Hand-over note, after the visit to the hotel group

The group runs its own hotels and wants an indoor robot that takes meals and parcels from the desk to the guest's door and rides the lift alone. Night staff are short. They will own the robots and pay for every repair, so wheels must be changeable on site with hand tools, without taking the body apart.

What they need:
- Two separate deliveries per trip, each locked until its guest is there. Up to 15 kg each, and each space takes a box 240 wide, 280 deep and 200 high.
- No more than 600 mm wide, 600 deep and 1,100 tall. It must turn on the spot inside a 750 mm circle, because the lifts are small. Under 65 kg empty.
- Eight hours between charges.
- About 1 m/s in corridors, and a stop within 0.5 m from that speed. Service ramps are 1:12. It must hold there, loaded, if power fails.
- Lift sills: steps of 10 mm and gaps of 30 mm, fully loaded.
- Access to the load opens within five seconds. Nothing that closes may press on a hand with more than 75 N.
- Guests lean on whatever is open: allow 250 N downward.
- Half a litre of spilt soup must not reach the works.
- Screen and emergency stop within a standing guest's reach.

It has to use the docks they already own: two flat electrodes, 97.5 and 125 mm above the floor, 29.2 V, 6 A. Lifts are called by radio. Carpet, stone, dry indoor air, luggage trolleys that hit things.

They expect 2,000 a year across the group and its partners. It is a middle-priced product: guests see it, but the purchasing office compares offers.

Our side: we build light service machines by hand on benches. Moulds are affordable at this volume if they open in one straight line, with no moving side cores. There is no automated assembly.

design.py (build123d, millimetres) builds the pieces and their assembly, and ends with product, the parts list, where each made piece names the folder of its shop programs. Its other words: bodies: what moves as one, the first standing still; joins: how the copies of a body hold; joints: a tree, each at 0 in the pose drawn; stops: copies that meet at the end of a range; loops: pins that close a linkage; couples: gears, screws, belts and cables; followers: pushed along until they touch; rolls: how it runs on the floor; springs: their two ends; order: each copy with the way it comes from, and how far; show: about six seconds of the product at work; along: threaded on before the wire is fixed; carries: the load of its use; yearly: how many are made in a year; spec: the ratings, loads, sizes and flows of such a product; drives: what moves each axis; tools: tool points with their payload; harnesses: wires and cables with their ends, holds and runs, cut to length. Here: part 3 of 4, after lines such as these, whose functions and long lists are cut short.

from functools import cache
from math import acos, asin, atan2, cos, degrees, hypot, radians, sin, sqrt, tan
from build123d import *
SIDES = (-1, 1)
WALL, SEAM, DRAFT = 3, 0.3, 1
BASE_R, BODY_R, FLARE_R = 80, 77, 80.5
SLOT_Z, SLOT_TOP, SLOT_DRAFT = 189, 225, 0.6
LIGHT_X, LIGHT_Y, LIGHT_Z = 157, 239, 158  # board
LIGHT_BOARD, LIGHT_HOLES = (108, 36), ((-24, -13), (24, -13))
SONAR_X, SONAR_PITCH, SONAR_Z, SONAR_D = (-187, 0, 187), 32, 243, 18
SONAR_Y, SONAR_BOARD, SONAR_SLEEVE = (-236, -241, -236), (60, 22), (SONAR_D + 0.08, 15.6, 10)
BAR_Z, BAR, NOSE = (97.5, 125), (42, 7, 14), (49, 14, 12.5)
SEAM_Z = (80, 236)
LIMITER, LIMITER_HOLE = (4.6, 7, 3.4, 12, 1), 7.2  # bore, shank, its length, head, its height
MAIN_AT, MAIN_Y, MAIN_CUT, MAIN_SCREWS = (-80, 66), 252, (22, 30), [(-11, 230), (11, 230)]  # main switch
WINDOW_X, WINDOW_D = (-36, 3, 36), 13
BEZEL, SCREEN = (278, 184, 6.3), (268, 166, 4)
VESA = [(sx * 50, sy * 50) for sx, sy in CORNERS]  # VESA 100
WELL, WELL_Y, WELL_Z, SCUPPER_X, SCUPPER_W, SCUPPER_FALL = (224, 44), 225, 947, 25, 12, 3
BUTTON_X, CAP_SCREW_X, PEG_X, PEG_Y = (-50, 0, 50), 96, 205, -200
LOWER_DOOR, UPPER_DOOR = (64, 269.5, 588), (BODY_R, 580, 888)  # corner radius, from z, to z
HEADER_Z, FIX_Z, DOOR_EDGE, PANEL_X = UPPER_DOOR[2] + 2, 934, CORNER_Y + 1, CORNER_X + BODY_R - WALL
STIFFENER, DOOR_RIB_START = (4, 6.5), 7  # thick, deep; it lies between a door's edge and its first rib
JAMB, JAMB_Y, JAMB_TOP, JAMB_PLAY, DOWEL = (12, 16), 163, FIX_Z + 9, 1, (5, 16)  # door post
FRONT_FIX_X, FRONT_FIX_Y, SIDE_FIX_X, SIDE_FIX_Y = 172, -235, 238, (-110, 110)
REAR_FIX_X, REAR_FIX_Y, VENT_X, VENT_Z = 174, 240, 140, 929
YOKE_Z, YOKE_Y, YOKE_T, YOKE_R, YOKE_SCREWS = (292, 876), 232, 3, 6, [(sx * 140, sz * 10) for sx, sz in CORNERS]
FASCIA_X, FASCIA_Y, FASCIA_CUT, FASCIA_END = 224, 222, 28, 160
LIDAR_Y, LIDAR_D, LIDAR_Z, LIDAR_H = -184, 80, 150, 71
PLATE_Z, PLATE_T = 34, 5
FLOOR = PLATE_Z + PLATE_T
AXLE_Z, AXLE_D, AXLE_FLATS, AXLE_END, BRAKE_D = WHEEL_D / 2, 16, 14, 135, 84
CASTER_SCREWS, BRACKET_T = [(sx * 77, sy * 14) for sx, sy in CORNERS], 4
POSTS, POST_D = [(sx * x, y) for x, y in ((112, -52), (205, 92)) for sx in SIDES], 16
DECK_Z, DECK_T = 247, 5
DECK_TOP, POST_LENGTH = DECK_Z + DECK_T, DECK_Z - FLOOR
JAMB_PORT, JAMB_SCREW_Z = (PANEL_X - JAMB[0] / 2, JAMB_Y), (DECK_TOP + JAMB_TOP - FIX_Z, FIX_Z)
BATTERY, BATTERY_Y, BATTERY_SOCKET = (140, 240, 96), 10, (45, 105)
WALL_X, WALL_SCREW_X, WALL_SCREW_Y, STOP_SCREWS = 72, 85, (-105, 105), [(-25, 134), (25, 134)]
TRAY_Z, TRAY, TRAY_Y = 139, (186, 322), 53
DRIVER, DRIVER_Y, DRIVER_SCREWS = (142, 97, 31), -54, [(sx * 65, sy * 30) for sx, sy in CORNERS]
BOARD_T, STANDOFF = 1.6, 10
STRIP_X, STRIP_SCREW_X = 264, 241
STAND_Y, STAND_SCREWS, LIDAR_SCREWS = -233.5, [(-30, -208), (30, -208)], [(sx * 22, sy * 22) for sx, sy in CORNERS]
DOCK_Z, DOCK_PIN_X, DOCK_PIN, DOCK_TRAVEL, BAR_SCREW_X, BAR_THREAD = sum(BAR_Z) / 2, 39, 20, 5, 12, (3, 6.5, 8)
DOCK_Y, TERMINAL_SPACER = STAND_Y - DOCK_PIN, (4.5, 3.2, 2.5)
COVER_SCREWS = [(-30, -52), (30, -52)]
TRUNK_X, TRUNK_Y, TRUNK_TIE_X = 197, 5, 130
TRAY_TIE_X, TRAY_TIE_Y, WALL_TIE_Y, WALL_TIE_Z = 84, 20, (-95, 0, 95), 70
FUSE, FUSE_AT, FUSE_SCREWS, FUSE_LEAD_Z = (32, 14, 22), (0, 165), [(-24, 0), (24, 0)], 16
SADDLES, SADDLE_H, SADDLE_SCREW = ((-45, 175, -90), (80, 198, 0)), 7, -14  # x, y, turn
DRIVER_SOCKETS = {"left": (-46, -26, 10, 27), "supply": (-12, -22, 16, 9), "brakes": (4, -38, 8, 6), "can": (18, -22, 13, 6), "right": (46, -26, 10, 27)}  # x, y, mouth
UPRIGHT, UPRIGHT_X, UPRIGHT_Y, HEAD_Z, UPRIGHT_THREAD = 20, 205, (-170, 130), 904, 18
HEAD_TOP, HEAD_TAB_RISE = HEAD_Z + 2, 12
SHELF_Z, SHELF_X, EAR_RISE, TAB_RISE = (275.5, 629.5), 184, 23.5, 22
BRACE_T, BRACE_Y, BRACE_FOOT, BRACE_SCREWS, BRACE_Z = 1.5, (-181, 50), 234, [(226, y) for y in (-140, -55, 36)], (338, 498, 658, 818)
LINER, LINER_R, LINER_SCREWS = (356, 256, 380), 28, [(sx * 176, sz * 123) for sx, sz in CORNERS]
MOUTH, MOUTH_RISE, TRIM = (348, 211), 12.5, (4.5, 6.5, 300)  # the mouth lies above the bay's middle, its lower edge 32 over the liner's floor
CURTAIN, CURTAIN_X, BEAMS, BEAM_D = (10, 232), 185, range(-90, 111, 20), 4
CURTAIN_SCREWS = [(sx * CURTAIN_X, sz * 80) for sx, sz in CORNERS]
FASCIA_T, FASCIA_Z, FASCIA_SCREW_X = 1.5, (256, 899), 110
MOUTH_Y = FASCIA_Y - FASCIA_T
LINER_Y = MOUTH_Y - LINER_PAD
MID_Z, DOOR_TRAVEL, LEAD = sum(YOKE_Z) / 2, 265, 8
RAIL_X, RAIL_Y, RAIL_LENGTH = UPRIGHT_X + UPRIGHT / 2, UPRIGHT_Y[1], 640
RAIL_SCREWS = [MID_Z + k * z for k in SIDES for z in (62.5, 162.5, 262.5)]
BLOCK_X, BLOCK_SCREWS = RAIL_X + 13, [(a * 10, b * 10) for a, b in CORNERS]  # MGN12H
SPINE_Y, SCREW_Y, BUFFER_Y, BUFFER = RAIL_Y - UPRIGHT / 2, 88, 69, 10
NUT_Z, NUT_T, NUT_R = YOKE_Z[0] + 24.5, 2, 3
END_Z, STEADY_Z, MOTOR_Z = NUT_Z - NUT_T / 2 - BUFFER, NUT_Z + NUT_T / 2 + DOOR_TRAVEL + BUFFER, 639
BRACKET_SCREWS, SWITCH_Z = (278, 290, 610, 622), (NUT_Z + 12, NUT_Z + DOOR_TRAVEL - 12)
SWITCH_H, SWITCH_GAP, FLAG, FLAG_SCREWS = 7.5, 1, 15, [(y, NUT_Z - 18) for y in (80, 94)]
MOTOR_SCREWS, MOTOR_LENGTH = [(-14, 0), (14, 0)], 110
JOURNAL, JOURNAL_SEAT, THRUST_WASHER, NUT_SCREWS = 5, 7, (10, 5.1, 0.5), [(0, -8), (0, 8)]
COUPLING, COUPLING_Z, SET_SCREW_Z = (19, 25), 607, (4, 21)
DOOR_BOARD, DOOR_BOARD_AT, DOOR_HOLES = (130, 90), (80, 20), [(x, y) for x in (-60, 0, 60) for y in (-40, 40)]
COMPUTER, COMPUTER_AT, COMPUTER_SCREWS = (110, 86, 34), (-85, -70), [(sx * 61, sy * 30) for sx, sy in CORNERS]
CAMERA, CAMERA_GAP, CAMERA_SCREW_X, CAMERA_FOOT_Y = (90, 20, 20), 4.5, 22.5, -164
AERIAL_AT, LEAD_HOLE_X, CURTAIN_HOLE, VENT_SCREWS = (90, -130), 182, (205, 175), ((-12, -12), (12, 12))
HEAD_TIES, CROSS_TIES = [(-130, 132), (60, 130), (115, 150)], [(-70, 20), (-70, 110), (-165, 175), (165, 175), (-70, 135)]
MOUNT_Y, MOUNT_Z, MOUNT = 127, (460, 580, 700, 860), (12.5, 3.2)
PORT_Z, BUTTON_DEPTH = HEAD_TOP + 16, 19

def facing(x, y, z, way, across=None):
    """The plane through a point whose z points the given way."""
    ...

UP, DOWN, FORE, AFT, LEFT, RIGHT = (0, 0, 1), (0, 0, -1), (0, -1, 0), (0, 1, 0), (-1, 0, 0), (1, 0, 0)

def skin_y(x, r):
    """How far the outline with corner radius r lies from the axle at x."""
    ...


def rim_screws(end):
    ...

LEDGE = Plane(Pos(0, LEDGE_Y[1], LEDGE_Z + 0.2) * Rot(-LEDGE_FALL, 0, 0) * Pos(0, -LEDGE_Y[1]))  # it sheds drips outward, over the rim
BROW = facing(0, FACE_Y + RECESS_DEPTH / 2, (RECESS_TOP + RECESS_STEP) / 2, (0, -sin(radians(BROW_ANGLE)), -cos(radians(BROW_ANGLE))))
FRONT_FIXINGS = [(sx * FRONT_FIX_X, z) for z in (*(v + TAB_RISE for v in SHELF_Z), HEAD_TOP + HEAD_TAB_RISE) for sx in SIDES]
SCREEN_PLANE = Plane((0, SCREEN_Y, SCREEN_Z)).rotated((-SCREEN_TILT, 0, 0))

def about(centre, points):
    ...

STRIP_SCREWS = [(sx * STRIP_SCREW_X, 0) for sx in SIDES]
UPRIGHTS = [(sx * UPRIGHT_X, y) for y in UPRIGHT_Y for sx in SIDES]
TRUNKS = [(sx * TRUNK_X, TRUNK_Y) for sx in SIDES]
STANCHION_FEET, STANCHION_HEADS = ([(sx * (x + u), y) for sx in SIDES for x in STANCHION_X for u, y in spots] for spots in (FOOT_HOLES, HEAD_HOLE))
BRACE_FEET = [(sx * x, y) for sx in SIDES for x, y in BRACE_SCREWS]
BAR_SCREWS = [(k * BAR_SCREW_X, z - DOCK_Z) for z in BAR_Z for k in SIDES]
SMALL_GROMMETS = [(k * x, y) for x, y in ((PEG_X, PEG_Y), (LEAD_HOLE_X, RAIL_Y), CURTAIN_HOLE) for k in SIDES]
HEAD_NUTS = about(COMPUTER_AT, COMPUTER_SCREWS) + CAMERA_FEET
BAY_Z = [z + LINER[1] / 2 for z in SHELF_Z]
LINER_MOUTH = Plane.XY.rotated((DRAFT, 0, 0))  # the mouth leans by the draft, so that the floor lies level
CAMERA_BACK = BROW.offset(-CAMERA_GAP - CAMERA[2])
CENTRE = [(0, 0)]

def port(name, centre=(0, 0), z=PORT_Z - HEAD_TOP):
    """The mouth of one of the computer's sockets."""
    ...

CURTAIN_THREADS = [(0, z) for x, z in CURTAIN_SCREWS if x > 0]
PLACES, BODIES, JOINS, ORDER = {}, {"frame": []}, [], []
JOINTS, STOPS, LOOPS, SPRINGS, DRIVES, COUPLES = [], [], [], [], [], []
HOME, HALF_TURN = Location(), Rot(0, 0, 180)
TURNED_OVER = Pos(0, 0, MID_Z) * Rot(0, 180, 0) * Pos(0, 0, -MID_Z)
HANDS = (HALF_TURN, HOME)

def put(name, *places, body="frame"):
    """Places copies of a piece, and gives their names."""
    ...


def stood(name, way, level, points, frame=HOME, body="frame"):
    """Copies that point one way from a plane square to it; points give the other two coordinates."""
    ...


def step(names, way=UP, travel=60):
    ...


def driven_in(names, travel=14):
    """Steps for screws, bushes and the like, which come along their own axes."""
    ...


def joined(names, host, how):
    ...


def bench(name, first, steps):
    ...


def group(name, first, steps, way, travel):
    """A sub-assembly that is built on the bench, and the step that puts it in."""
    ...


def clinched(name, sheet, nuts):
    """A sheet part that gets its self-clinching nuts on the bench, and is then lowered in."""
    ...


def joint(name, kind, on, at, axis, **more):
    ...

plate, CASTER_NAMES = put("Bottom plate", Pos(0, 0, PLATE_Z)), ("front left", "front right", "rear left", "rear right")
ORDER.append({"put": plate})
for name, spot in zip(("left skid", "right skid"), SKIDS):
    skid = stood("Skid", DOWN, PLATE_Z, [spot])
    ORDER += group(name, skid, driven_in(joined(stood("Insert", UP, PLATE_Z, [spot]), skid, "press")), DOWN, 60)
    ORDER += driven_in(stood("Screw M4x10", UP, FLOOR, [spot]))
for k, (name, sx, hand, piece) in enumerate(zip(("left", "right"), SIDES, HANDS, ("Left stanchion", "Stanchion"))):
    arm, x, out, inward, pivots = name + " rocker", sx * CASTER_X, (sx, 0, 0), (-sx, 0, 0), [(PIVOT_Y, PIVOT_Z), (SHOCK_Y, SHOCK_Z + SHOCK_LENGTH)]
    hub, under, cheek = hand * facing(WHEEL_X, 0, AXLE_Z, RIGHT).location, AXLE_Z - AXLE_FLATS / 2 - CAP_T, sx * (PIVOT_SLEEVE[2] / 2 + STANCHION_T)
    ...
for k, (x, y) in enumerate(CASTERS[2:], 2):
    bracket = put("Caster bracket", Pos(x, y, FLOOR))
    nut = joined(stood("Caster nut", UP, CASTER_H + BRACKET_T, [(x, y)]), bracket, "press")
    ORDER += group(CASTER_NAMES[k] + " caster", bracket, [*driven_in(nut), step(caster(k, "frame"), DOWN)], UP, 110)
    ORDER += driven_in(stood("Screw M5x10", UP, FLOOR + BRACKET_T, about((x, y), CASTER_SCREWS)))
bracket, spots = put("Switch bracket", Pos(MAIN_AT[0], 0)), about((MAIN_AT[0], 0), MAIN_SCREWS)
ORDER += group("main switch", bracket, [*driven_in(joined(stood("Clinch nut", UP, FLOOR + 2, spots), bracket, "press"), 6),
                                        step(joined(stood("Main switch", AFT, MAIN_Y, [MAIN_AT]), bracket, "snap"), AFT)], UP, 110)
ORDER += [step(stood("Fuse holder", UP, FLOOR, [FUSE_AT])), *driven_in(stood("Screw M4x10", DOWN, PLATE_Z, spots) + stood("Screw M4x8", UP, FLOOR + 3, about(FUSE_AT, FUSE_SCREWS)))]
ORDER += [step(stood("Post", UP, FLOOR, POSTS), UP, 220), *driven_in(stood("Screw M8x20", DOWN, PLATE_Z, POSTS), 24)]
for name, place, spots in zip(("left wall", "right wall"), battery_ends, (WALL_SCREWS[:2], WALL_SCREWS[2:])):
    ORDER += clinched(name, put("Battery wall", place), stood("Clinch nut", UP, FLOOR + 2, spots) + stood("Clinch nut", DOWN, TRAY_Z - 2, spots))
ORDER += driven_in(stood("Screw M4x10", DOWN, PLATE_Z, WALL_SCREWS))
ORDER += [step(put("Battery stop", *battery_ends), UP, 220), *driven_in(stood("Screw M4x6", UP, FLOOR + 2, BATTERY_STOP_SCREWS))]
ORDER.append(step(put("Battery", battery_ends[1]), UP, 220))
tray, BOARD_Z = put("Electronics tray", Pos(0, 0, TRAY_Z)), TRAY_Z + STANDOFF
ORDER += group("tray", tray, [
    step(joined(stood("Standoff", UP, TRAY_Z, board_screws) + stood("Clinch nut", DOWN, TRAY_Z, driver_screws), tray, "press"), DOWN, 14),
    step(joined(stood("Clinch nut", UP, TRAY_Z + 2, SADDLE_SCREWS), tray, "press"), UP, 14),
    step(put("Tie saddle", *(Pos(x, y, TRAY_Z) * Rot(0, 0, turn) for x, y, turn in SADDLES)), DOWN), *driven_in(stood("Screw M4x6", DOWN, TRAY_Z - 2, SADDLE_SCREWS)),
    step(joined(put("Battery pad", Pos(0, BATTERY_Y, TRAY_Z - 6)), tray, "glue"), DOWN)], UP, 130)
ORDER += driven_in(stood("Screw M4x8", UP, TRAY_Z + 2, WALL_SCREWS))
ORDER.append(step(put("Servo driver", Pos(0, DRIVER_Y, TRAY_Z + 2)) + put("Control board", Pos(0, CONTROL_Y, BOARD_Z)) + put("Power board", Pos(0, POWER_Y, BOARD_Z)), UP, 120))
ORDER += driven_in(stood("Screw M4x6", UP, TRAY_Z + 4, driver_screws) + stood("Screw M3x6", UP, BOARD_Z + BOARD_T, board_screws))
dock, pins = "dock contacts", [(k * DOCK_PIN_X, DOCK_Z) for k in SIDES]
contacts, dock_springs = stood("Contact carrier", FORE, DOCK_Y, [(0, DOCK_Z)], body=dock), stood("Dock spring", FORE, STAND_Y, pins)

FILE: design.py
bars = [step(stood("Charging bar", FORE, DOCK_Y, [(0, z) for z in BAR_Z], body=dock), FORE),
        step(stood("Terminal spacer", AFT, DOCK_Y, about((0, DOCK_Z), BAR_SCREWS), body=dock), AFT, 20),  # the ring terminals are clamped metal to metal
        *driven_in(stood("Screw M3x8", AFT, DOCK_Y + 2.5, about((0, DOCK_Z), BAR_SCREWS), body=dock))]
dock_switch = stood("Dock switch", FORE, STAND_Y + 3, [(0, DOCK_Z)]) + stood("Dock plunger", FORE, STAND_Y + 3, [(0, DOCK_Z)], body="dock plunger")
ORDER += group("lidar stand", put("Lidar stand", HOME), [
    step(put("Lidar", Pos(0, LIDAR_Y, LIDAR_Z))), *driven_in(stood("Screw M3x8", DOWN, LIDAR_Z - 3, about((0, LIDAR_Y), LIDAR_SCREWS))),
    step(dock_switch, AFT, 110), step(stood("Switch nut", FORE, STAND_Y, [(0, DOCK_Z)]), FORE), step(dock_springs, FORE),
    *group(dock, contacts, bars, FORE, 40), *driven_in(stood("Shoulder screw", FORE, DOCK_Y, pins), 40), *driven_in(stood("Lock nut M5", AFT, STAND_Y + 3, pins))], UP, 220)
ORDER += driven_in(stood("Screw M5x16", DOWN, PLATE_Z, STAND_SCREWS) + stood("Lock nut M5", UP, FLOOR + 3, STAND_SCREWS), 20)
joint(dock, "slide", "frame", (0, DOCK_Y, DOCK_Z), AFT, range=[0, DOCK_TRAVEL])
joint("dock plunger", "slide", "frame", (0, STAND_Y, DOCK_Z), AFT, range=[0, DOCK_TRAVEL])
STOPS += [{"joint": dock, "at": 0, "between": [contacts[0], "Shoulder screw-1"]}, {"joint": dock, "at": DOCK_TRAVEL, "between": [contacts[0], "Lidar stand-1"]}]
STOPS += [{"joint": "dock plunger", "at": at, "between": dock_switch[::-1]} for at in (0, DOCK_TRAVEL)]
SPRINGS += [{"copy": copy, "from": ["frame", [x, STAND_Y, z]], "to": [dock, [x, DOCK_Y + 2.5, z]]} for copy, (x, z) in zip(dock_springs, pins)]

# Deck with the uprights and side braces
for name, hand in zip(("left strip", "right strip"), HANDS):
    nuts = [stood("Clinch nut", way, z, STRIP_SCREWS[1:], hand)[0] for way, z in ((UP, FLOOR + 2), (DOWN, DECK_Z - 2))]
    ORDER += clinched(name, put("Seam strip", hand), nuts + stood("Clinch nut", LEFT, STRIP_X - 2, [(0, z) for z in SEAM_Z], hand))
ORDER += driven_in(stood("Screw M4x10", DOWN, PLATE_Z, STRIP_SCREWS))
deck = put("Deck", Pos(0, 0, DECK_Z))
uprights = [copy for name, y in zip(("Front upright", "Rear upright"), UPRIGHT_Y) for copy in put(name, *(Pos(sx * UPRIGHT_X, y, 0) * hand for sx, hand in zip(SIDES, HANDS)))]
braces = []
for name, sx in zip(("left brace", "right brace"), SIDES):
    brace, feet = put("Side brace", HOME if sx > 0 else Pos(0, 0, DECK_TOP + HEAD_Z) * Rot(0, 180, 0)), [(sx * x, y) for x, y in BRACE_SCREWS]
    nuts = stood("Clinch nut", UP, DECK_TOP + BRACE_T, feet) + stood("Clinch nut", DOWN, HEAD_Z - BRACE_T, feet)
    braces += group(name, brace, driven_in(joined(nuts, brace, "press"), 6), (sx, 0, 0), 60)
    braces += driven_in(stood("Screw M4x10", DOWN, DECK_Z, feet) + stood("Screw M5x8", (sx, 0, 0), sx * (RAIL_X + BRACE_T), [(UPRIGHT_Y[0], z) for z in BRACE_Z]))
ORDER += group("deck", deck, [
    step(uprights), *driven_in(stood("Screw M6x20", DOWN, DECK_Z, UPRIGHTS), 24), step(stood("Deck grommet", UP, DECK_Z, TRUNKS), DOWN), *braces,
    step(put("Slot cover", HOME), DOWN), *driven_in(stood("Screw M4x6", DOWN, DECK_Z - 1.5, COVER_SCREWS))], UP, 90)
ORDER += driven_in(stood("Screw M8x20", UP, DECK_TOP, POSTS) + stood("Screw M5x10", UP, DECK_TOP, STANCHION_HEADS) + stood("Screw M4x10", UP, DECK_TOP, STRIP_SCREWS), 24)

# Shelves and door rails
for name, z in zip(("floor", "shelf"), SHELF_Z):
    shelf = put("Shelf", Pos(0, 0, z))
    ORDER += group(name, shelf, driven_in(joined(stood("Clinch nut", FORE, MOUTH_Y - 2, [(k * FASCIA_SCREW_X, z - 13) for k in SIDES]), shelf, "press")), UP, HEAD_Z - z + 30)
    for sx in SIDES:
        ORDER += driven_in(stood("Screw M5x8", (-sx, 0, 0), sx * (UPRIGHT_X - UPRIGHT / 2 - 2), [(y, z + EAR_RISE) for y in UPRIGHT_Y]))
DOORS = ("lower door", "upper door")  # each parks over the other's bay, so a gate on the door board lets one open only while the other's switch reads shut
for sx in SIDES:
    out = (sx, 0, 0)
    guide = stood("Door rail", out, sx * RAIL_X, [(RAIL_Y, MID_Z)]) + [stood("Door carriage", out, sx * RAIL_X, [(RAIL_Y, z)], body=name)[0] for name, z in zip(DOORS, YOKE_Z)]
    ORDER += [step(guide, out), *driven_in(stood("Rail screw", out, sx * (RAIL_X + 3.5), [(RAIL_Y, z) for z in RAIL_SCREWS]), 20)]
    mounts = put("Tie mount", *(facing(sx * (UPRIGHT_X - UPRIGHT / 2), MOUNT_Y, z, (-sx, 0, 0)) for z in MOUNT_Z))
    ORDER += driven_in(joined(mounts, [uprights[2 + (sx > 0)]], "glue"))

# Door drives: gearmotor, coupling, lead screw, nut bracket
for name, frame, sense in zip(DOORS, (HOME, TURNED_OVER), (1, -1)):
    spindle, rise, axis, line = name + " screw", Vector(0, 0, sense), [(UPRIGHT_X, SCREW_Y)], frame * Pos(UPRIGHT_X, 0, 0)
    screw = stood("Lead screw", UP, 0, axis, frame, spindle) + stood("Lead nut", UP, NUT_Z + NUT_T / 2, axis, frame, name)
    nut_bracket, brackets = put("Nut bracket", frame, body=name), []
    for piece, way, back, z, at in (("End bracket", UP, DOWN, END_Z, 0), ("Motor bracket", DOWN, UP, STEADY_Z, sense * DOOR_TRAVEL)):
        bracket, stud, behind = put(piece, line), [(UPRIGHT_X, BUFFER_Y)], z + back[2] * BRACKET_T
        bush, pad = joined(stood("Screw bush", way, z, axis, frame), bracket, "press"), stood("Door buffer", way, z, stud, frame)
        brackets.append(step(stood("Thrust washer", way, z + way[2], axis, frame, spindle), rise * back[2], 35))
        brackets += group(f"{name} {piece.lower()}", bracket, driven_in(pad + bush + stood("Lock nut M4", back, behind, stud, frame)), rise * back[2], 70)
        STOPS.append({"joint": name, "at": at, "between": nut_bracket + pad})
    motor = stood("Door motor", UP, MOTOR_Z, axis, frame) + stood("Door motor shaft", UP, MOTOR_Z, axis, frame, spindle)
    ORDER.append(step(put("End switch", *(frame * facing(UPRIGHT_X, SPINE_Y, z, FORE, (k, 0, 0)).location for z, k in zip(SWITCH_Z, (1, -1)))), FORE, 20))
    ORDER += driven_in(stood("Rail screw", FORE, SPINE_Y - 4, [(UPRIGHT_X, z) for z in SWITCH_Z], frame), 20)
    ORDER.append(bench(name + " drive", screw, [
        step(nut_bracket, -rise), *driven_in(stood("Screw M3x6", DOWN, NUT_Z - NUT_T / 2, about(axis[0], NUT_SCREWS), frame, name)), *brackets,
        step(put("Switch flag", frame, body=name), (sense, 0, 0)), *driven_in(stood("Screw M3x6", RIGHT, BLOCK_X + YOKE_T + 2 * NUT_T, FLAG_SCREWS, frame, name)),
        step(stood("Coupling", UP, COUPLING_Z, axis, frame, spindle), rise), step(motor, rise),
        *driven_in(stood("Screw M3x8", DOWN, MOTOR_Z - BRACKET_T, about(axis[0], MOTOR_SCREWS), frame), 60),
        *driven_in([stood("Set screw", RIGHT, UPRIGHT_X + top, [(SCREW_Y, COUPLING_Z + z)], frame, spindle)[0] for top, z in zip((8, 9), SET_SCREW_Z)])]))
    ORDER.append({"put": [f"@{name} drive"], "path": [[0, -5, 0], [sense * 90, 0, 0]]})
    ORDER += driven_in(stood("Screw M4x25", AFT, SPINE_Y + UPRIGHT, [(UPRIGHT_X, z) for z in BRACKET_SCREWS], frame), 34)
    joint(name, "slide", "frame", (sense * UPRIGHT_X, SCREW_Y, MID_Z), UP, range=sorted((0, sense * DOOR_TRAVEL)))
    joint(spindle, "hinge", "frame", (sense * UPRIGHT_X, SCREW_Y, MID_Z), UP)
    COUPLES.append({"follows": spindle, "drive": name, "ratio": -360 / LEAD, "between": screw, "unit": True})
    DRIVES.append({"joint": name, "by": motor, "rated": 40, "peak": 46, "speed": 80, "brake": True})

# Head plate with computer, door board, camera, fan and speaker
head, DOOR_BOARD_Z, door_screws = put("Head plate", Pos(0, 0, HEAD_Z)), HEAD_Z + STANDOFF, about(DOOR_BOARD_AT, DOOR_HOLES)
cap_screws = [(k * CAP_SCREW_X, WELL_Y) for k in SIDES]
speaker_screws, fan_screws = (about((k * VENT_X, VENT_Z), VENT_SCREWS) for k in SIDES)

ORDER += group("head plate", head, [
    step(joined(stood("Standoff", UP, HEAD_Z, door_screws) + stood("Clinch nut", DOWN, HEAD_Z, HEAD_NUTS), head, "press"), DOWN, 14),
    step(stood("Head grommet", UP, HEAD_Z, TRUNKS) + stood("Small grommet", UP, HEAD_Z, SMALL_GROMMETS), DOWN),
    step(stood("Cap pillar", UP, HEAD_TOP, cap_screws)), *driven_in(stood("Screw M4x8", DOWN, HEAD_Z, cap_screws)),
    step(stood("Fan", FORE, REAR_FIX_Y - 2, [(VENT_X, VENT_Z)]) + stood("Speaker", FORE, REAR_FIX_Y - 2, [(-VENT_X, VENT_Z)])),
    *driven_in(stood("Screw M3x20", FORE, REAR_FIX_Y - 12, fan_screws) + stood("Screw M3x12", FORE, REAR_FIX_Y - 6, speaker_screws) + stood("Lock nut M3", AFT, REAR_FIX_Y, fan_screws + speaker_screws), 24)], UP, 40)
ORDER += driven_in(stood("Screw M6x12", UP, HEAD_TOP, UPRIGHTS) + stood("Screw M4x8", UP, HEAD_TOP, BRACE_FEET), 20)
camera_screws = put("Screw M3x6", *(CAMERA_BACK.location * facing(k * CAMERA_SCREW_X, 0, -2, DOWN).location for k in SIDES))
ORDER += group("camera", put("Camera bracket", HOME), [step(put("Depth camera", CAMERA_BACK), BROW.z_dir), *driven_in(camera_screws)], UP, 60)
ORDER.append(step(stood("Computer", UP, HEAD_TOP, [COMPUTER_AT]) + stood("Door board", UP, DOOR_BOARD_Z, [DOOR_BOARD_AT]) + joined(stood("Aerial", UP, HEAD_TOP, [AERIAL_AT]), head, "glue")))
ORDER += driven_in(stood("Screw M4x8", UP, HEAD_TOP + 2, HEAD_NUTS) + stood("Screw M3x6", UP, DOOR_BOARD_Z + BOARD_T, door_screws))

# Base shells with their lights and sonars. Each screw clamps a steel limiter, which stands in a closed hole of the shell; the plastic bears no preload
shell_steps = {}
for piece, end, hand in (("Front base shell", -1, HOME), ("Rear base shell", 1, HALF_TURN)):
    shell, inward = put(piece, HOME), (0, -end, 0)
    lights = [(sx * LIGHT_X, LIGHT_Z) for sx in SIDES]
    steps = [step(joined(put("Left diffuser", hand) + put("Right diffuser", hand), shell, "glue"), (0, end, 0), 60),
             step(stood("Light board", FORE, BOARD_T - LIGHT_Y, lights, hand), inward, 270),
             *driven_in(stood("Tapping screw", AFT, BOARD_T - LIGHT_Y, [v for c in lights for v in about(c, LIGHT_HOLES)], hand))]
    for x, y in zip(SONAR_X, SONAR_Y) if end < 0 else ():
        seats = [facing(u, 10 - skin_y(u, BASE_R), SONAR_Z, FORE) for u in (x - SONAR_PITCH / 2, x + SONAR_PITCH / 2)]
        board = stood("Sonar board", AFT, y, [(x, SONAR_Z)])
        steps += [step(joined(put("Sonar sleeve", *seats), shell, "press"), FORE, 20),
                  *group(board[0].lower(), board, [step(joined(put("Ultrasonic transducer", *seats), board, "solder"), FORE, 20)], AFT, 270),
                  *driven_in(stood("Tapping screw", AFT, y + BOARD_T, [(x, SONAR_Z)]))]
    if end > 0:
        steps.append(step(joined(put("Sill gasket", LEDGE), shell, "glue")))
    shell_steps[end] = [*group(piece.lower(), shell, steps, (0, end, 0), 280), *driven_in(stood("Limiter", DOWN, PLATE_Z - LIMITER[2], rim_screws(end))),
                        *driven_in(stood("Screw M4x10", DOWN, PLATE_Z - LIMITER[2] - LIMITER[4], rim_screws(end)))]
ORDER += shell_steps[-1]

# Front shell, screwed on from inside
front, windows = put("Front shell", HOME), put("Camera window", *(BROW.location * Pos(x, 0, -2.2) for x in WINDOW_X))
ORDER += group("front shell", front, driven_in(joined(stood("Insert", AFT, FRONT_FIX_Y, FRONT_FIXINGS), front, "press") + joined(windows, front, "glue")), FORE, 100)
ORDER += driven_in(stood("Screw M4x8", AFT, FRONT_FIX_Y + 2, FRONT_FIXINGS[:4]), 480) + driven_in(stood("Screw M4x8", AFT, FRONT_FIX_Y + 2, FRONT_FIXINGS[4:]))

# Liners, sealed to the back of their fascia; a light curtain guards each mouth, and rubber covers both sills and the upper edge that a closing yoke passes
liners = put("Liner", *(facing(0, LINER_Y, z, AFT, LEFT).location * LINER_MOUTH.location.inverse() for z in BAY_Z))
fascia = put("Fascia", HOME)
curtains = [copy for name, sx in (("Curtain receiver", -1), ("Curtain sender", 1)) for copy in put(name, *(facing(sx * CURTAIN_X, LINER_Y - WALL, z, FORE, (-sx, 0, 0)) for z in BAY_Z))]
trims = joined(put("Edge trim", *(facing(0, FASCIA_Y - FASCIA_T / 2, z + MOUTH_RISE + k * MOUTH[1] / 2, (-k, 0, 0)) for k, z in zip((-1, -1, 1), (*BAY_Z, BAY_Z[1])))), fascia, "glue")
ORDER += group("bays", fascia, [
    step(trims[:2], UP, 10), step(trims[2:], DOWN, 10), step(joined(stood("Liner gasket", FORE, MOUTH_Y, [(0, z) for z in BAY_Z]), fascia, "glue"), FORE, 80),
    step(liners, FORE, 80), *driven_in(stood("Tapping screw", AFT, FASCIA_Y, [v for z in BAY_Z for v in about((0, z), LINER_SCREWS)])),
    step(curtains, FORE), *driven_in(stood("Screw M3x12", AFT, FASCIA_Y, [v for z in BAY_Z for v in about((0, z), CURTAIN_SCREWS)]))], AFT, 440)
ORDER += driven_in(stood("Screw M4x8", AFT, FASCIA_Y, [(k * FASCIA_SCREW_X, z - 13) for z in SHELF_Z for k in SIDES]))
BAY_Y = MOUTH_Y - LINER[2] / 2 + 6
for liner, z in zip(liners, SHELF_Z):
    ORDER.append({"put": joined(put("Drip tray", Pos(0, BAY_Y, z + WALL)), [liner], "rests"), "path": [[0, 0, 40], [0, 420, 0]]})
ORDER += shell_steps[1]
for sx in SIDES:
    for name, x in (("Limiter", STRIP_X + LIMITER[2]), ("Seam screw", STRIP_X + LIMITER[2] + LIMITER[4])):
        ORDER += driven_in(stood(name, (sx, 0, 0), sx * x, [(0, z) for z in SEAM_Z]))

# Doors
for name, z, (r, low, high) in zip(DOORS, YOKE_Z, (LOWER_DOOR, UPPER_DOOR)):
    leaf, spots = put(name.capitalize(), HOME, body=name), about((0, z), YOKE_SCREWS)
    runners = [step(joined(put("Door runner", Pos(0, 0, sum(UPPER_DOOR[1:]) / 2) * Rot(0, 90 - 90 * sx, 0), body=name), leaf, "glue"), (-sx, 0, 0), 20) for sx in SIDES if z > MID_Z]
    seat = Pos(0, r - LOWER_DOOR[0], (low if z > MID_Z else high - DOOR_RIB_START) + (DOOR_RIB_START - STIFFENER[0]) / 2)
    ORDER += group(name, leaf, [
        step(joined(put("Door stiffener", seat, body=name), leaf, "glue"), FORE, 90), *runners,
        *driven_in(joined(stood("Insert", FORE, YOKE_Y, spots, body=name), leaf, "press")),
        step(put("Door yoke", Pos(0, 0, z), body=name), FORE, 70), *driven_in(stood("Screw M4x8", FORE, YOKE_Y - YOKE_T, spots, body=name))], AFT, 160)
    frame, spots = HOME if z < MID_Z else TURNED_OVER, about((RAIL_Y, YOKE_Z[0]), BLOCK_SCREWS)
    ORDER += driven_in(stood("Screw M3x8", RIGHT, BLOCK_X + YOKE_T + NUT_T, spots, frame, name) + stood("Screw M3x6", LEFT, -BLOCK_X - YOKE_T, spots, frame, name))

# Header, side panels and top cap
header, spots = put("Door header", HOME), [(k * REAR_FIX_X, FIX_Z) for k in SIDES]
ORDER += group("header", header, driven_in(joined(stood("Insert", FORE, REAR_FIX_Y, spots), header, "press")), UP, 90)
ORDER += driven_in(stood("Screw M4x8", FORE, REAR_FIX_Y - 2, spots))
# Each panel carries a door post, bonded with elastic adhesive; the post slides down over the doors' edges, and its dowel drops into the deck
for name, sx, hand in zip(("Left", "Right"), SIDES, HANDS):
    panel, spots, inward = put(name + " panel", hand), [(y, FIX_Z) for y in SIDE_FIX_Y], (-sx, 0, 0)
    jamb = joined(put("Door post", HOME if sx > 0 else Pos(0, 0, DECK_TOP + JAMB_TOP) * Rot(0, 180, 0)), panel, "glue")
    dowel = joined(put("Dowel", Pos(sx * JAMB_PORT[0], JAMB_Y, DECK_TOP - 6)), jamb, "press")
    ORDER += group(name.lower() + " panel", panel, [*driven_in(joined(stood("Insert", LEFT, SIDE_FIX_X, spots, hand), panel, "press")), step(jamb, inward), step(dowel, DOWN, 20)], UP, 720)
    ORDER += driven_in(stood("Screw M4x8", LEFT, SIDE_FIX_X - 2, spots, hand) + stood("Screw M4x10", inward, sx * (SIDE_FIX_X - 2), [(JAMB_Y, FIX_Z)]))
cap, on_screen, buttons = put("Top cap", HOME), SCREEN_PLANE.location, [(x, WELL_Y) for x in BUTTON_X]
ORDER += group("top cap", cap, [
    step(put("Touchscreen", on_screen), SCREEN_PLANE.z_dir, 30), step(stood("Screen strap", DOWN, -WALL, [(k * VESA[0][0], 0) for k in SIDES], on_screen), DOWN, 80),
    *driven_in(stood("Screw M4x6", DOWN, -WALL - 2, VESA, on_screen)), step(joined(put("Screen gasket", on_screen * Pos(0, 0, SCREEN[2])), ["Touchscreen-1"], "glue"), SCREEN_PLANE.z_dir, 20),
    step(joined(put("Screen bezel", on_screen), cap, "glue"), SCREEN_PLANE.z_dir, 20),
    step(stood("Stop button", UP, WELL_Z, buttons[1:2]) + stood("Push button", UP, WELL_Z, buttons[::2])), step(stood("Button nut", DOWN, WELL_Z - WALL, buttons), DOWN)], UP, 70)
ORDER += [step(stood("Sealing washer", UP, WELL_Z, cap_screws)), *driven_in(stood("Screw M4x10", UP, WELL_Z + 0.8, cap_screws))]


# ---------------------------------------------------------------- wiring
# BAT    25.6 V from the pack through the 20 A main fuse beside its plug, the main switch, and the gauge shunt on the power board (Battery lead, sleeved,
#        with insulated spades); minus meets the frame at this board only
# DRIVE  25.6 V 20 A through relay K1 to the servo driver (Drive supply), and from it to both hub motors with their Hall sensors and encoders (Wheel leads)
# DOCK   29.2 V 6 A from the charging bars through an ideal diode and a 10 A fuse (Charge lead): the pack never feeds the bars, and a flat or sleeping robot charges;
#        the dock switch only stops the wheels
# +24V   25.6 V through a 3.5 A time-lag fuse to the converters and the door board (Head supply), whose two MOSFETs lift the door brakes (Door looms)
#        only at its controller's command: a broken wire, a tripped fuse or a reset leaves the bays locked
# BRAKES 25.6 V through a 1.5 A fuse to the servo driver's two brake outputs (Brake supply), which lift the wheel brakes with 0.35 A each and hold them with 2 W (Wheel leads)
# +12V   3 A converter on the power board and a 1 A fuse for the four lights (Light leads); 3 A converter on the door board for the computer
# AUX12  from the latter through a 0.5 A fuse to the end switches and light curtains (Door looms, Curtain looms); the door encoders take that board's 3.3 V
# FAN12  from the same converter through a 0.2 A fuse of its own to the fan (Fan lead)
# +5V    3 A converter on the power board for the control board (Board link), which makes 3.3 V for the sonars; the computer feeds lidar, camera and screen by USB
# RUN    the power button pulls it low through a diode and starts all three converters; the control board holds it low until the door board reads a long press (KEY)
# STOP   25.6 V 0.8 A through one contact of the stop button. It is the only supply of both door bridges, which stop at once, and it feeds the coil of K1 (Head supply).
#        The other contact is the driver's stop input (Button loom, Data trunk, Driver link). K1 drops about 0.7 s later, when the robot has braked;
#        the driver then drops the wheel brakes, whose springs hold 6 N m each (4.6 are needed, laden, on 9 degrees), as they do whenever the supply fails.
#        A 22 ohm bypass keeps the driver's logic alive, so that it lifts the brakes for as long as the release button is held

HARNESSES = []
COLOURS = ("red", "black", "yellow", "green", "blue", "white", "orange", "violet", "grey", "brown")


def plug(board, ref, **more):
    return {"board": board, "ref": ref, **more}


def fixed_end(on, by, at, out, **more):
    return {"on": on, "by": by, "at": [round(v, 1) for v in at], "out": [round(v, 4) for v in out], **more}


def on_driver(name, by, row):
    return fixed_end("Servo driver-1", by, (*DRIVER_SOCKETS[name][:2], TRAY_Z + 2 + DRIVER[2]), UP, row=list(row))


def on_computer(name, by):
    mouth = port(name, COMPUTER_AT, PORT_Z)
    return fixed_end("Computer-1", by, mouth.origin, mouth.z_dir, row=list(mouth.x_dir))


def tie(copy, at, along):
    return {"tie": copy, "at": list(at), "along": list(along)}


def taped(copy, at, along, **more):
    return {"by": "tape", "on": copy, "at": [round(v, 1) for v in at], "along": list(along), **more}


def tray_tie(sx, d):
    return tie("Electronics tray-1", (sx * TRAY_TIE_X, TRAY_TIE_Y, TRAY_Z + 2 + d / 2), AFT)


def shelf_ties(sx, d):
    return {f"shelf{k + 1}": tie(f"Shelf-{k + 1}", (sx * (SHELF_X + 6 + d / 2), TRUNK_Y, z - 13), UP) for k, z in enumerate(SHELF_Z)}


def wires(nets, a, b, size, amps, first=1):
    """Wires pin for pin, from pin "first" of end a and pin 1 of end b."""
    return [[net, f"{a}.{first + k}", f"{b}.{k + 1}", f"{size} {'black' if net == 'GND' else COLOURS[(first + k - 1) % 10]}", amps] for k, net in enumerate(nets.split())]


def pair(plus, a, b, size, amps):
    """The two leads of an XT plug."""
    return [["GND", a + ".1", b + ".1", size + " black", amps], [plus, a + ".2", b + ".2", size + " red", amps]]


def usb(a, b, amps):
    return [{"kind": "USB cable", "d": 3.5, "from": a, "to": b, "amps": amps}]


def harness(name, after, ends, holds, runs, leads=(), cables=()):
    HARNESSES.append({"name": name, "after": after, "ends": ends, "holds": holds, "runs": runs, "wires": list(leads), "cables": list(cables)})


def covered(cover, *via):
    return {"via": list(via), "cover": cover}


POWER, CONTROL, DOOR = "Power board-1", "Control board-1", "Door board-1"
CAN, BUTTONS = "CANH CANL GND BRAKE", ("power", "stop", "release")

# On the chassis
harness("Battery lead", "@deck", {"pack": fixed_end("Battery-1", "XT60", (BATTERY_SOCKET[0], BATTERY_Y + BATTERY[1] / 2 + 3, BATTERY_SOCKET[1]), AFT, row=list(RIGHT), keyed="gender"), "power": plug(POWER, "J1", keyed="gender"),
                                  **{name: fixed_end("Fuse holder-1", "lead", (FUSE_AT[0] + k * FUSE[0] / 2, FUSE_AT[1], FLOOR + FUSE_LEAD_Z), (k, 0, 0)) for name, k in zip(("fused", "fuse"), SIDES)},
                                  **{name: fixed_end("Main switch-1", "spade 6.3", (MAIN_AT[0] + k * 5.5, MAIN_Y - 29, MAIN_AT[1]), FORE) for name, k in zip(("out", "in"), SIDES)}},
        {"left": tie("Tie saddle-1", (*SADDLES[0][:2], TRAY_Z - SADDLE_H - 2.7), RIGHT), "right": tie("Tie saddle-2", (*SADDLES[1][:2], TRAY_Z - SADDLE_H - 5), AFT)},
        [covered("sleeve", *via) for via in (("pack", 80, "fuse"), ("fused", 88, "in"), ("out", 105, [-80, 182, 105], "left", 145, [45, 170, 127], "right"),
                                             ("pack", 72, "right", 150, [78, 232, 155], [62, 216, 198], "power"))],
        [[net, a, b, "AWG12 silicone " + ("black" if net == "GND" else "red"), 16]
         for net, a, b in (("GND", "pack.1", "power.1"), ("PACK", "pack.2", "fuse.1"), ("FUSED", "fused.1", "in.1"), ("BAT", "out.1", "power.2"))])
harness("Drive supply", "@lidar stand", {"power": plug(POWER, "J2", keyed="gender"), "driver": on_driver("supply", "XT60", LEFT)}, {},
        [covered("sleeve", "power", 225, [-8, 70, 215], "driver")], pair("DRIVE", "power", "driver", "AWG12 silicone", 12))
harness("Brake supply", "@lidar stand", {"power": plug(POWER, "J6"), "driver": on_driver("brakes", "Micro-Fit 2x1", RIGHT)}, {},
        [covered("sleeve", "power", 245, [20, 65, 198], "driver")], wires("BRAKES GND", "power", "driver", "AWG22", 0.7))
harness("Board link", "@lidar stand", {"power": plug(POWER, "J5"), "control": plug(CONTROL, "J1")}, {},
        [["power", 60, "control"]], wires("+12V +5V GND DRIVE_EN V_DOCK HOLD I_BAT V_BAT", "power", "control", "AWG24", 0.4))
harness("Driver link", "@lidar stand", {"control": plug(CONTROL, "J2"), "driver": on_driver("can", "JST XH 4", RIGHT)}, {},
        [covered("twisted", "control", 75, "driver")], wires(CAN, "control", "driver", "AWG26", 0.05))
for k, (side, sx) in enumerate(zip(("Left", "Right"), SIDES)):
    harness(side + " wheel lead", "@lidar stand", {"motor": fixed_end(f"Hub motor stator-{k + 1}", "lead", (sx * AXLE_END, 0, AXLE_Z), (-sx, 0, 0), pitch=0.8), "driver": on_driver(side.lower(), "Mini-Fit 2x6", AFT)}, {"tray": tray_tie(sx, 8)},
            [covered("sleeve", "motor", 190, [sx * 108, 30, 74], [sx * 106, 72, 105], [sx * 94, 55, 146], "tray"), covered("sleeve", "tray", 150, [sx * 86, -20, 170], [sx * 68, -26, 212], "driver")],
            [[net, f"motor.{j + 1}", f"driver.{j + 1}", f"{'AWG18' if j < 3 else 'AWG26'} silicone {colour}", 6 if j < 3 else 0.05 if j < 10 else 0.35]
             for j, (net, colour) in enumerate(zip("U V W +5V GND HALL_U HALL_V HALL_W ENC_A ENC_B COIL+ COIL-".split(), COLOURS[2:5] + COLOURS[:2] + COLOURS[5:] + ("pink", "pink")))])
harness("Charge lead", "@lidar stand",
        {"power": plug(POWER, "J3"), **{name: fixed_end(f"Charging bar-{k + 1}", "ring M3", (BAR_SCREW_X, DOCK_Y + 2.5, BAR_Z[k]), RIGHT, row=list(AFT), after="Charging bar-2") for k, name in enumerate(("minus", "plus"))}},
        {name: tie("Battery wall-2", (WALL_X + 3.5, BATTERY_Y + y, FLOOR + WALL_TIE_Z), AFT) for name, y in zip(("front", "middle", "rear"), WALL_TIE_Y)},
        [["minus", 205, [62, -235, BAR_Z[0]], "front"], ["plus", 205, [62, -235, BAR_Z[1]], "front"], ["front", 97, "middle", 97, "rear", 180, [102, 150, 125], [95, 168, 190], "power"]],
        [["GND", "minus.1", "power.1", "AWG16 silicone black", 6], ["DOCK", "plus.1", "power.2", "AWG16 silicone red", 6]])
harness("Dock switch lead", "@lidar stand", {"control": plug(CONTROL, "J11"), "switch": fixed_end("Dock switch-1", "lead", (0, STAND_Y + 21, DOCK_Z), AFT)},
        {"wall": tie("Battery wall-1", (-WALL_X - 2, BATTERY_Y + WALL_TIE_Y[0], FLOOR + WALL_TIE_Z), AFT)},
        [["switch", 165, [-65, -135, 110], "wall", 195, [-98, -40, 130], [-75, -2, 175], "control"]], wires("DOCKED GND", "control", "switch", "AWG26", 0.01))

# In the base shells: these leads are plugged and taped on the bench, and come off with their shell. The front ones reach the control board through the open back;
# the rear ones are long enough to be plugged into it while their shell stands 130 mm off


def on_slot(x, y, side, d, after):
    """A hold under the lidar slot's floor, or on its roof."""
    z = (SLOT_Z if side < 0 else SLOT_TOP) + side * (WALL + d / 2 - (y + 275) * tan(radians(SLOT_DRAFT)))
    return taped("Front base shell-1", (x, y, z), AFT, after=after)


for k, (side, sx) in enumerate(zip(("left", "right"), SIDES)):
    front, rear, leads = f"Light board-{k + 1}", f"Light board-{4 - k}", wires(f"+12V {side.upper()}_LOW>GND", "control", "light", "AWG26", 0.1)
    harness(f"Front {side} light lead", "@front base shell", {"control": plug(CONTROL, f"J{k + 7}", keyed="label"), "light": plug(front, "J1", after=front)},
            {"shell": on_slot(sx * 72, -90, -1, 2, front)}, [["control", 145, "shell", 180, [sx * 120, -165, 165], "light"]], leads)
    harness(f"Rear {side} light lead", "@bays", {"control": plug(CONTROL, f"J{k + 9}", keyed="label"), "light": plug(rear, "J1", after=rear)},
            {"shell": taped("Rear base shell-1", (sx * 256.5, 125, 170), AFT, after=rear)}, [["control", 280, [sx * 120, 125, 205], [sx * 200, 112, 190], [sx * 240, 98, 175], "shell", 165, [sx * 215, 190, 160], "light"]], leads)
for k, (name, x, bow, length) in enumerate((("Left", -58, -120, 140), ("Middle", 56, 30, 90), ("Right", 70, 120, 180)), 1):
    board = f"Sonar board-{k}"
    harness(name + " sonar lead", "@front base shell", {"control": plug(CONTROL, f"J{k + 3}", keyed="label"), "sonar": plug(board, "J1", after="@" + board.lower())},
            {hold: on_slot(x, y, 1, 3, "@" + board.lower()) for hold, y in (("front", -160), ("rear", -85))},
            [["control", 170, [x, -20, 232], "rear", 77, "front", length, [bow, -200, 236], "sonar"]], wires(f"+3V3 GND TRIG{k}>TRIG ECHO{k}>ECHO", "control", "sonar", "AWG26", 0.02))

# Up the cabinet: both trunks are in braid as far as the head plate, and the CAN wires stay twisted inside it
harness("Head supply", DOOR, {"power": plug(POWER, "J4"), "door": plug(DOOR, "J1")}, {"deck": tie("Deck-1", (TRUNK_TIE_X, TRUNK_Y, DECK_Z - 2.7), RIGHT), **shelf_ties(1, 5.4)},
        [covered("braid", "power", 195, [66, 60, 225], "deck", 112, [185, TRUNK_Y, 220], "shelf1", 357, "shelf2", 400, [TRUNK_X, TRUNK_Y, HEAD_Z], [175, TRUNK_Y, 942], "door")], wires("+24V STOP GND RUN", "power", "door", "AWG20", 2.5))
harness("Data trunk", DOOR, {"control": plug(CONTROL, "J3", keyed="label"), "door": plug(DOOR, "J2"), "computer": on_computer("lidar", "USB-A"),
                             "lidar": fixed_end("Lidar-1", "micro USB", (0, LIDAR_Y + LIDAR_D / 2, LIDAR_Z + 14), AFT, row=list(UP), exit=list(LEFT))},
        {"deck": tie("Deck-1", (-TRUNK_TIE_X, TRUNK_Y, DECK_Z - 3), RIGHT), **shelf_ties(-1, 6), "head": tie("Head plate-1", (*CROSS_TIES[0], HEAD_TOP + 1.5), RIGHT),
         "fork": {"at": [-TRUNK_X, TRUNK_Y, HEAD_Z - 15], "along": list(UP)}},
        [covered("twisted", "control", 150, "deck"), ["lidar", 260, [-85, -110, 166], [-97, -60, 176], [-97, -25, 210], "deck"], covered("braid", "deck", 112, [-185, TRUNK_Y, 220], "shelf1", 357, "shelf2", 274, "fork"),
         covered("twisted", "fork", 148, [-196, 9, HEAD_Z], [-175, 15, 922], "head", 115, "door"), ["fork", 125, [-202, 2, HEAD_Z], [-205, -30, 935], "computer"]],
        wires(CAN, "control", "door", "AWG26", 0.05), usb("lidar", "computer", 0.4))
LOWER_RUNS = [["motor", 125, "m4"], ["shut", 131, [197, 118, 352], [191, 124, 380], "m1"], ["open", 50, [197, 117, 550], "m2"], ["m4", 175, [LEAD_HOLE_X, RAIL_Y, HEAD_Z], [168, 118, 925], "door"]]
UPPER_RUNS = [["motor", 105, [-197, 106, 400], "m1"], ["shut", 55, [-197, 117, 823], "m4"], {"via": ["open", 98, [-204, 117.5, 660], [-193, 118.5, 680], "m3"], "dressed": True},
              ["m4", 180, [-LEAD_HOLE_X, RAIL_Y, HEAD_Z], [-168, 118, 925], "head", 140, "door"]]
for k, (name, sx, runs) in enumerate((("Lower", 1, LOWER_RUNS), ("Upper", -1, UPPER_RUNS)), 1):
    motor_z, shut_z, open_z = (MID_Z + sx * (z - MID_Z) for z in (MOTOR_Z + MOTOR_LENGTH, SWITCH_Z[0] + 7, SWITCH_Z[1] - 7))
    ends = {"door": plug(DOOR, f"J{k + 4}", keyed="label"), "motor": fixed_end(f"Door motor-{k}", "lead", (sx * UPRIGHT_X, SCREW_Y, motor_z), (0, 0, sx)),
            "shut": fixed_end(f"End switch-{2 * k - 1}", "lead", (sx * UPRIGHT_X, SPINE_Y - 4, shut_z), (0, 0, sx), pitch=1), "open": fixed_end(f"End switch-{2 * k}", "lead", (sx * UPRIGHT_X, SPINE_Y - 4, open_z), (0, 0, -sx), pitch=1)}
    holds = {f"m{j + 1}": tie(f"Tie mount-{j + 1 + len(MOUNT_Z) * (sx > 0)}", (sx * (UPRIGHT_X - UPRIGHT / 2 - MOUNT[1] - 2), MOUNT_Y, z), UP) for j, z in enumerate(MOUNT_Z)}
    if sx < 0:
        holds["head"] = tie("Head plate-1", (*CROSS_TIES[1], HEAD_TOP + 3), RIGHT)
    harness(name + " door loom", DOOR, ends, holds,
            [["m1", 122, "m2", 127, [sx * 188, 115, 625], [sx * 187, 116, 660], "m3", 162, "m4"], *runs],
            wires(f"A{k} B{k} +24V LOCK{k} +3V3 GND HALL_A{k} HALL_B{k}", "door", "motor", "AWG24", 0.35)
            + wires(f"AUX12 GND SHUT{k}", "door", "shut", "AWG26", 0.01, 9) + wires(f"AUX12 GND OPEN{k}", "door", "open", "AWG26", 0.01, 12))
for name, sx, ref, nets, ties, lengths in (("receiver", -1, "J9", "AUX12 GND BEAM{}", CROSS_TIES[2::2], (110, 165)), ("sender", 1, "J10", "AUX12 GND", CROSS_TIES[3:4], (190,))):
    ends = {f"bay{k}": fixed_end(f"Curtain {name}-{k}", "lead", (sx * CURTAIN_X, LINER_Y - WALL - CURTAIN[0], z + 40), FORE, pitch=1) for k, z in enumerate(BAY_Z, 1)}
    holds = {f"f{k}": taped("Fascia-1", (sx * (FASCIA_X - FASCIA_T - 1.6), CURTAIN_HOLE[1], z), UP, after="Curtain sender-1") for k, z in enumerate((500, 675, 850), 1)}
    heads = {f"head{k}": tie("Head plate-1", (*at, HEAD_TOP + 1.7), RIGHT) for k, at in enumerate(ties, 1)}
    harness(f"Curtain {name} loom", "@bays", {"door": plug(DOOR, ref, fitted_in_place=True), **ends}, holds | heads,
            [["bay1", 90, "f1", 177, "f2", 177, "f3"], ["bay2", 85, "f3"], ["f3", 115, [sx * CURTAIN_HOLE[0], CURTAIN_HOLE[1], HEAD_Z], [sx * 192, CURTAIN_HOLE[1], 920], *(v for run in zip(heads, lengths) for v in run), "door"]],
            wires(nets.format(1), "door", "bay1", "AWG26", 0.04) + wires(nets.format(2), "door", "bay2", "AWG26", 0.04, len(nets.split()) + 1))

# In the head
speaker_tie, button_tie, fan_tie = (tie("Head plate-1", (*at, HEAD_TOP + d / 2), AFT) for at, d in zip(HEAD_TIES, (2.4, 7, 2.4)))
harness("Computer supply", DOOR, {"door": plug(DOOR, "J3"), "computer": on_computer("supply", "barrel")}, {}, [["door", 100, "computer"]], wires("+12V GND", "door", "computer", "AWG20", 2.4))
harness("Serial link", DOOR, {"door": plug(DOOR, "J4", keyed="label"), "computer": on_computer("serial", "JST PH 3")}, {}, [covered("twisted", "door", 110, "computer")], wires("TX>RX RX>TX GND", "door", "computer", "AWG26", 0.01))
harness("Aerial lead", DOOR, {"aerial": fixed_end("Aerial-1", "lead", (AERIAL_AT[0] - 23, AERIAL_AT[1], HEAD_TOP + 5), LEFT), "computer": on_computer("aerial", "SMA")}, {},
        [["aerial", 105, "computer"]], cables=[{"kind": "coax RG178", "d": 1.8, "from": "aerial", "to": "computer"}])
harness("Camera cable", DOOR, {"camera": fixed_end("Depth camera-1", "USB-C", CAMERA_BACK.from_local_coords((-CAMERA[0] / 2, 0, 8)), LEFT), "computer": on_computer("camera", "USB-A")}, {},
        [["camera", 130, "computer"]], cables=usb("camera", "computer", 0.4))
harness("Screen cable", DOOR, {"screen": fixed_end("Touchscreen-1", "USB-C", SCREEN_PLANE.from_local_coords((-30, -35, -9.5)), LEFT, row=list(AFT)), "computer": on_computer("screen", "USB-C")}, {},
        [["screen", 170, [-115, 55, 940], "computer"]], cables=usb("screen", "computer", 1.2))
harness("Fan lead", DOOR, {"door": plug(DOOR, "J8"), "fan": fixed_end("Fan-1", "lead", (VENT_X - 15, REAR_FIX_Y - 8, VENT_Z + 8), LEFT)}, {"head": fan_tie},
        [["door", 110, "head", 105, "fan"]], wires("FAN12 GND", "door", "fan", "AWG26", 0.1))
harness("Speaker lead", DOOR, {"computer": on_computer("speaker", "JST PH 2"), "speaker": fixed_end("Speaker-1", "lead", (-VENT_X, REAR_FIX_Y - 16, VENT_Z), FORE)}, {"head": speaker_tie},
        [covered("twisted", "computer", 162, "head", 98, "speaker")], wires("SPK+ SPK-", "computer", "speaker", "AWG26", 0.8))
# Each button has a socket in its back, and is plugged while the top cap is held over its place
button_plugs = {name: fixed_end(copy, f"JST PH {pins}", (x, WELL_Y, WELL_Z - BUTTON_DEPTH), DOWN, row=list(RIGHT), keyed="label")
                for name, copy, pins, x in zip(BUTTONS, ("Push button-1", "Stop button-1", "Push button-2"), (2, 4, 2), BUTTON_X)}

harness("Button loom", DOOR, {"door": plug(DOOR, "J7"), **button_plugs},
        {"head": button_tie}, [covered("sleeve", "door", 102, [85, 85, 935], "head"), *(covered("sleeve", "head", length, [x + 15, 185, 920], [x + 3, 214, 913], name) for name, x, length in zip(BUTTONS, BUTTON_X, (185, 155, 140)))],
        wires("+24V STOP BRAKE GND", "door", "stop", "AWG24", 0.8) + wires("KEY GND", "door", "power", "AWG24", 0.01, 5) + wires("RELEASE GND", "door", "release", "AWG24", 0.01, 7))


# ---------------------------------------------------------------- product


def copies(name, piece):
    return [at * piece for at in PLACES[name]]


def threads(points, d, z0, z1, male=False, pitch=None):
    return [{"male": male, "d": d, "pitch": pitch or {3: 0.5, 4: 0.7, 5: 0.8, 10: 1.5}[d], "from": [x, y, z0], "to": [x, y, z1]} for x, y in points]


def bought(name, finish, grams, tapped_holes=None):
    return {"bought": name, "finish": finish, "grams": grams, **({"threads": tapped_holes} if tapped_holes else {})}


def rubber(name):
    return {"bought": "rubber " + name, "finish": "black rubber", "material": "rubber"}


STEEL, STRONG_STEEL, GALVANISED, ALLOY, SHEET = "mild steel S235", "structural steel S355", "galvanised steel DX51D", "aluminium 6061-T6", "aluminium 5052-H32"
WHITE, OPAL, ZINC, BARE = "#f6f5f0 plastic", "#c9ecff plastic", "zinc steel", "aluminium"
HUB_MOTOR = "5.5 inch servo hub motor 24 V 150 W with tyre, Hall sensors, 1024-line encoder and 6 N m power-off brake"
SHOCK = "coil-over oil shock absorber, 100 between bushed eyes, 3.7 N/mm, 100 N as fitted, 1 N s/mm, with bump rubber"
CASTER = "swivel castor 64 mm, polyurethane tread, M10 stem"
GEARMOTOR = "36 mm DC gear motor 24 V 10 W, 10:1, 600 rpm, with Hall encoder and power-off brake"
GUIDE = "linear guide MGN12, 640 rail with two MGN12H carriages"
LEAD_SCREW = "lead screw Tr8x8, supplied with 5 mm journals and a flat, with short flanged brass nut"
PLUNGER_SWITCH = "panel plunger switch M8 with return spring, trips at 1.5 mm, 1 NO 24 V 1 A"
MADE = {
    "Front base shell": ("PC-ABS", WHITE),
    "Rear base shell": ("PC-ABS", WHITE),
    "Front shell": ("ABS", WHITE),
    "Left panel": ("ABS", WHITE),
    "Right panel": ("ABS", WHITE),
    "Door post": ("aluminium 6063-T6", BARE),
    "Door runner": ("ABS", WHITE),
    "Door stiffener": (STRONG_STEEL, ZINC),
    "Top cap": ("ABS", WHITE),
    "Door header": ("ABS", WHITE),
    "Lower door": ("ABS", WHITE),
    "Upper door": ("ABS", WHITE),
    "Screen bezel": ("ABS", "chrome"),
    "Left diffuser": ("PC", OPAL),
    "Right diffuser": ("PC", OPAL),
    "Camera window": ("acrylic", "black plastic"),
    "Sonar sleeve": ("rubber EPDM", "black rubber"),
    "Sill gasket": ("foam", "grey foam"),
    "Liner gasket": ("foam", "grey foam"),
    "Liner": ("ABS", "light grey plastic"),
    "Drip tray": ("ABS", "grey plastic"),
    "Bottom plate": (STEEL, "black paint"),
    "Caster bracket": (STEEL, ZINC),
    "Skid": ("PA6", "black plastic"),
    "Post": (ALLOY, BARE),
    "Stanchion": (STEEL, ZINC),
    "Left stanchion": (STEEL, ZINC),
    "Pivot sleeve": ("stainless steel 303", "stainless steel"),
    "Rocker": (ALLOY, BARE),
    "Axle cap": (STRONG_STEEL, ZINC),
    "Switch bracket": (GALVANISED, ZINC),
    "Side brace": (SHEET, BARE),
    "Edge trim": ("rubber EPDM", "grey rubber"),
    "Screen gasket": ("foam", "black foam"),
    "Battery wall": (GALVANISED, ZINC),
    "Battery stop": (GALVANISED, ZINC),
    "Battery pad": ("foam", "black foam"),
    "Electronics tray": (SHEET, BARE),
    "Deck": (SHEET, BARE),
    "Seam strip": (GALVANISED, ZINC),
    "Lidar stand": (STEEL, ZINC),
    "Slot cover": (SHEET, "white paint"),
    "Contact carrier": ("PA6", WHITE),
    "Charging bar": ("brass C360", "nickel"),
    "Dock spring": ("stainless steel 304", "stainless steel"),
    "Front upright": ("aluminium 6063-T6", BARE),
    "Rear upright": ("aluminium 6063-T6", BARE),
    "Shelf": (SHEET, BARE),
    "Head plate": (SHEET, BARE),
    "Fascia": (SHEET, "white paint"),
    "Door yoke": (STRONG_STEEL, ZINC),
    "Nut bracket": (STRONG_STEEL, ZINC),
    "Switch flag": (GALVANISED, ZINC),
    "End bracket": (STEEL, ZINC),
    "Motor bracket": (STEEL, ZINC),
    "Cap pillar": (ALLOY, BARE),
    "Camera bracket": (GALVANISED, ZINC),
    "Screen strap": (GALVANISED, ZINC),
    "Power board": ("FR4", "green plastic"),
    "Control board": ("FR4", "green plastic"),
    "Door board": ("FR4", "green plastic"),
    "Light board": ("FR4", "white plastic"),
    "Sonar board": ("FR4", "green plastic"),
}
BOUGHT = {
    "Hub motor stator": bought(HUB_MOTOR, "steel", 1950),
    "Hub motor rotor": bought(HUB_MOTOR, "black paint", 1400),
    "Shock body": bought(SHOCK, "black paint", 60),
    "Shock rod": bought(SHOCK, "steel", 35),
    "Shock spring": bought(SHOCK, "red paint", 19),
    "Bump stop": bought(SHOCK, "black rubber", 2),
    "Caster stem": bought(CASTER, ZINC, 70, threads(CENTRE, 10, 0, 18, male=True)),
    "Caster fork": bought(CASTER, ZINC, 120),
    "Caster wheel": bought(CASTER, "#dcdcdc plastic", 90),
    "Battery": bought("LiFePO4 battery pack 25.6 V 20 Ah with protection board (BMS) and thermistor", "#1f5fbf plastic", 4800),
    "Servo driver": bought("two-axis hub servo driver 24 V 2 x 15 A, CANopen, with stop input and two brake outputs", "black paint", 430),
    "Computer": bought("embedded computer 12 V 15 W with Wi-Fi, 4G, lift radio and audio amplifier", "dark grey paint", 380),
    "Lidar": bought("2D lidar 25 m, USB 5 V 2 W", "#16233f plastic", 260, threads(LIDAR_SCREWS, 3, 0, 6)),
    "Depth camera": bought("depth camera, USB 5 V 2 W", "black plastic", 45, threads([(k * CAMERA_SCREW_X, 0) for k in SIDES], 3, 0, 5)),
    "Touchscreen": bought("11.6 inch touchscreen 1280 x 800, USB-C 5 V 6 W", "#101c33 plastic", 480, threads(VESA, 4, -WALL, 5 - WALL)),
    "Ultrasonic transducer": bought("ultrasonic transducer 16 mm 40 kHz", "#3c4254 paint", 3),
    "Dock switch": bought(PLUNGER_SWITCH, "black plastic", 9, threads(CENTRE, 8, 0, 9, male=True, pitch=0.75)),
    "Dock plunger": bought(PLUNGER_SWITCH, "steel", 2),
    "Door rail": bought(GUIDE, "steel", 415),
    "Door carriage": bought(GUIDE, "steel", 54, threads(BLOCK_SCREWS, 3, 13, 9.5)),
    "Lead screw": bought(LEAD_SCREW, "stainless steel", 100),
    "Lead nut": bought(LEAD_SCREW, "brass", 12, threads(NUT_SCREWS, 3, 0, 3.5)),
    "Door motor": bought(GEARMOTOR, "steel", 400, threads(MOTOR_SCREWS, 3, 0, 6)),
    "Door motor shaft": bought(GEARMOTOR, "steel", 15),
    "Door buffer": bought("rubber buffer 10 x 10 with M4 stud", "black rubber", 2, threads(CENTRE, 4, 0, -10, male=True)),
    "End switch": bought("inductive proximity switch 8 x 8, front sensing, range 2.5 mm (2 assured), NPN, 12 V 10 mA", "orange plastic", 4),
    "Stop button": bought("emergency stop button 16 mm, latching, 2 NC 3 A, IP65 with panel seal, plug-in", "red plastic", 16, threads(CENTRE, 16, 0, -10, male=True, pitch=1)),
    "Push button": bought("push button switch 16 mm, 1 NO 2 A, IP65 with panel seal, plug-in", "stainless steel", 14, threads(CENTRE, 16, 0, -10, male=True, pitch=1)),
    "Button nut": bought("panel nut M16x1", "steel", 3, threads(CENTRE, 16, 0, 3, pitch=1)),
    "Fan": bought("fan 30 x 30 x 10, 12 V 1 W", "black plastic", 8),
    "Speaker": bought("speaker 30 mm 4 ohm 3 W", "black plastic", 16),
    "Aerial": bought("self-adhesive Wi-Fi and 4G puck aerial with SMA lead", "black plastic", 35),
    "Coupling": bought("flexible beam coupling 19 x 25, bores 5 and 8", BARE, 14, [{"male": False, "d": 4, "pitch": 0.7, "from": [COUPLING[0] / 2, 0, z], "to": [4, 0, z]} for z in SET_SCREW_Z]),
    "Thrust washer": bought("shim washer DIN 988 5 x 10 x 0.5", "steel", 0.2),
    "Droop stop": bought("rubber buffer 15 x 8 with M4 stud", "black rubber", 5, threads(CENTRE, 4, 0, -10, male=True)),
    "Main switch": bought("snap-in rocker switch 22 x 30, 32 V DC 30 A, with 6.3 tabs", "black plastic", 18),
    "Fuse holder": bought("sealed in-line fuse holder with AWG12 leads, cap and blade fuse 20 A 58 V", "black plastic", 30),
    "Tie saddle": bought("nylon cable tie saddle for an M4 screw", "white plastic", 1),
    "Limiter": bought("headed compression limiter for M4, 4.6 x 7 x 3.4, head 12 x 1", "blackened steel", 1.3),
    "Curtain sender": bought("infrared light curtain sender, 11 beams, 12 V 40 mA", "black plastic", 35, threads(CURTAIN_THREADS, 3, 0, 9)),
    "Curtain receiver": bought("infrared light curtain receiver, 11 beams, NPN on when clear, 12 V 20 mA", "black plastic", 35, threads(CURTAIN_THREADS, 3, 0, 9)),
    "Switch nut": bought("panel nut M8x0.75", ZINC, 3, threads(CENTRE, 8, 0, 4, pitch=0.75)),
    "Terminal spacer": bought("brass spacer sleeve 4.5 x 3.2 x 2.5", "brass", 0.2),
    "Tie mount": bought("self-adhesive cable tie mount 12.5 x 12.5", "white plastic", 0.3),
    "Pivot bush": bought("flanged polymer plain bearing 12 x 14 x 10", "dark grey plastic", 0.8),
    "Screw bush": bought("flanged polymer plain bearing 5 x 7 x 5", "dark grey plastic", 0.2),
    "Deck grommet": rubber("grommet 23 x 28 for 5 mm"),
    "Head grommet": rubber("grommet 23 x 28 for 2 mm"),
    "Small grommet": rubber("grommet 12 x 16 for 2 mm"),
    "Shoulder screw": bought("shoulder screw ISO 7379 6 x 20, M5", "blackened steel", 8, threads(CENTRE, 5, -DOCK_PIN, -DOCK_PIN - 9.5, male=True)),
    "Caster nut": bought("self-clinching steel nut M10 for a 14 mm hole", ZINC, 11, threads(CENTRE, 10, -2.2, 7.5)),
    "Lock nut M3": {"bought": "ISO10511 M3"},
    "Lock nut M4": {"bought": "ISO10511 M4"},
    "Lock nut M5": {"bought": "ISO7040 M5"},
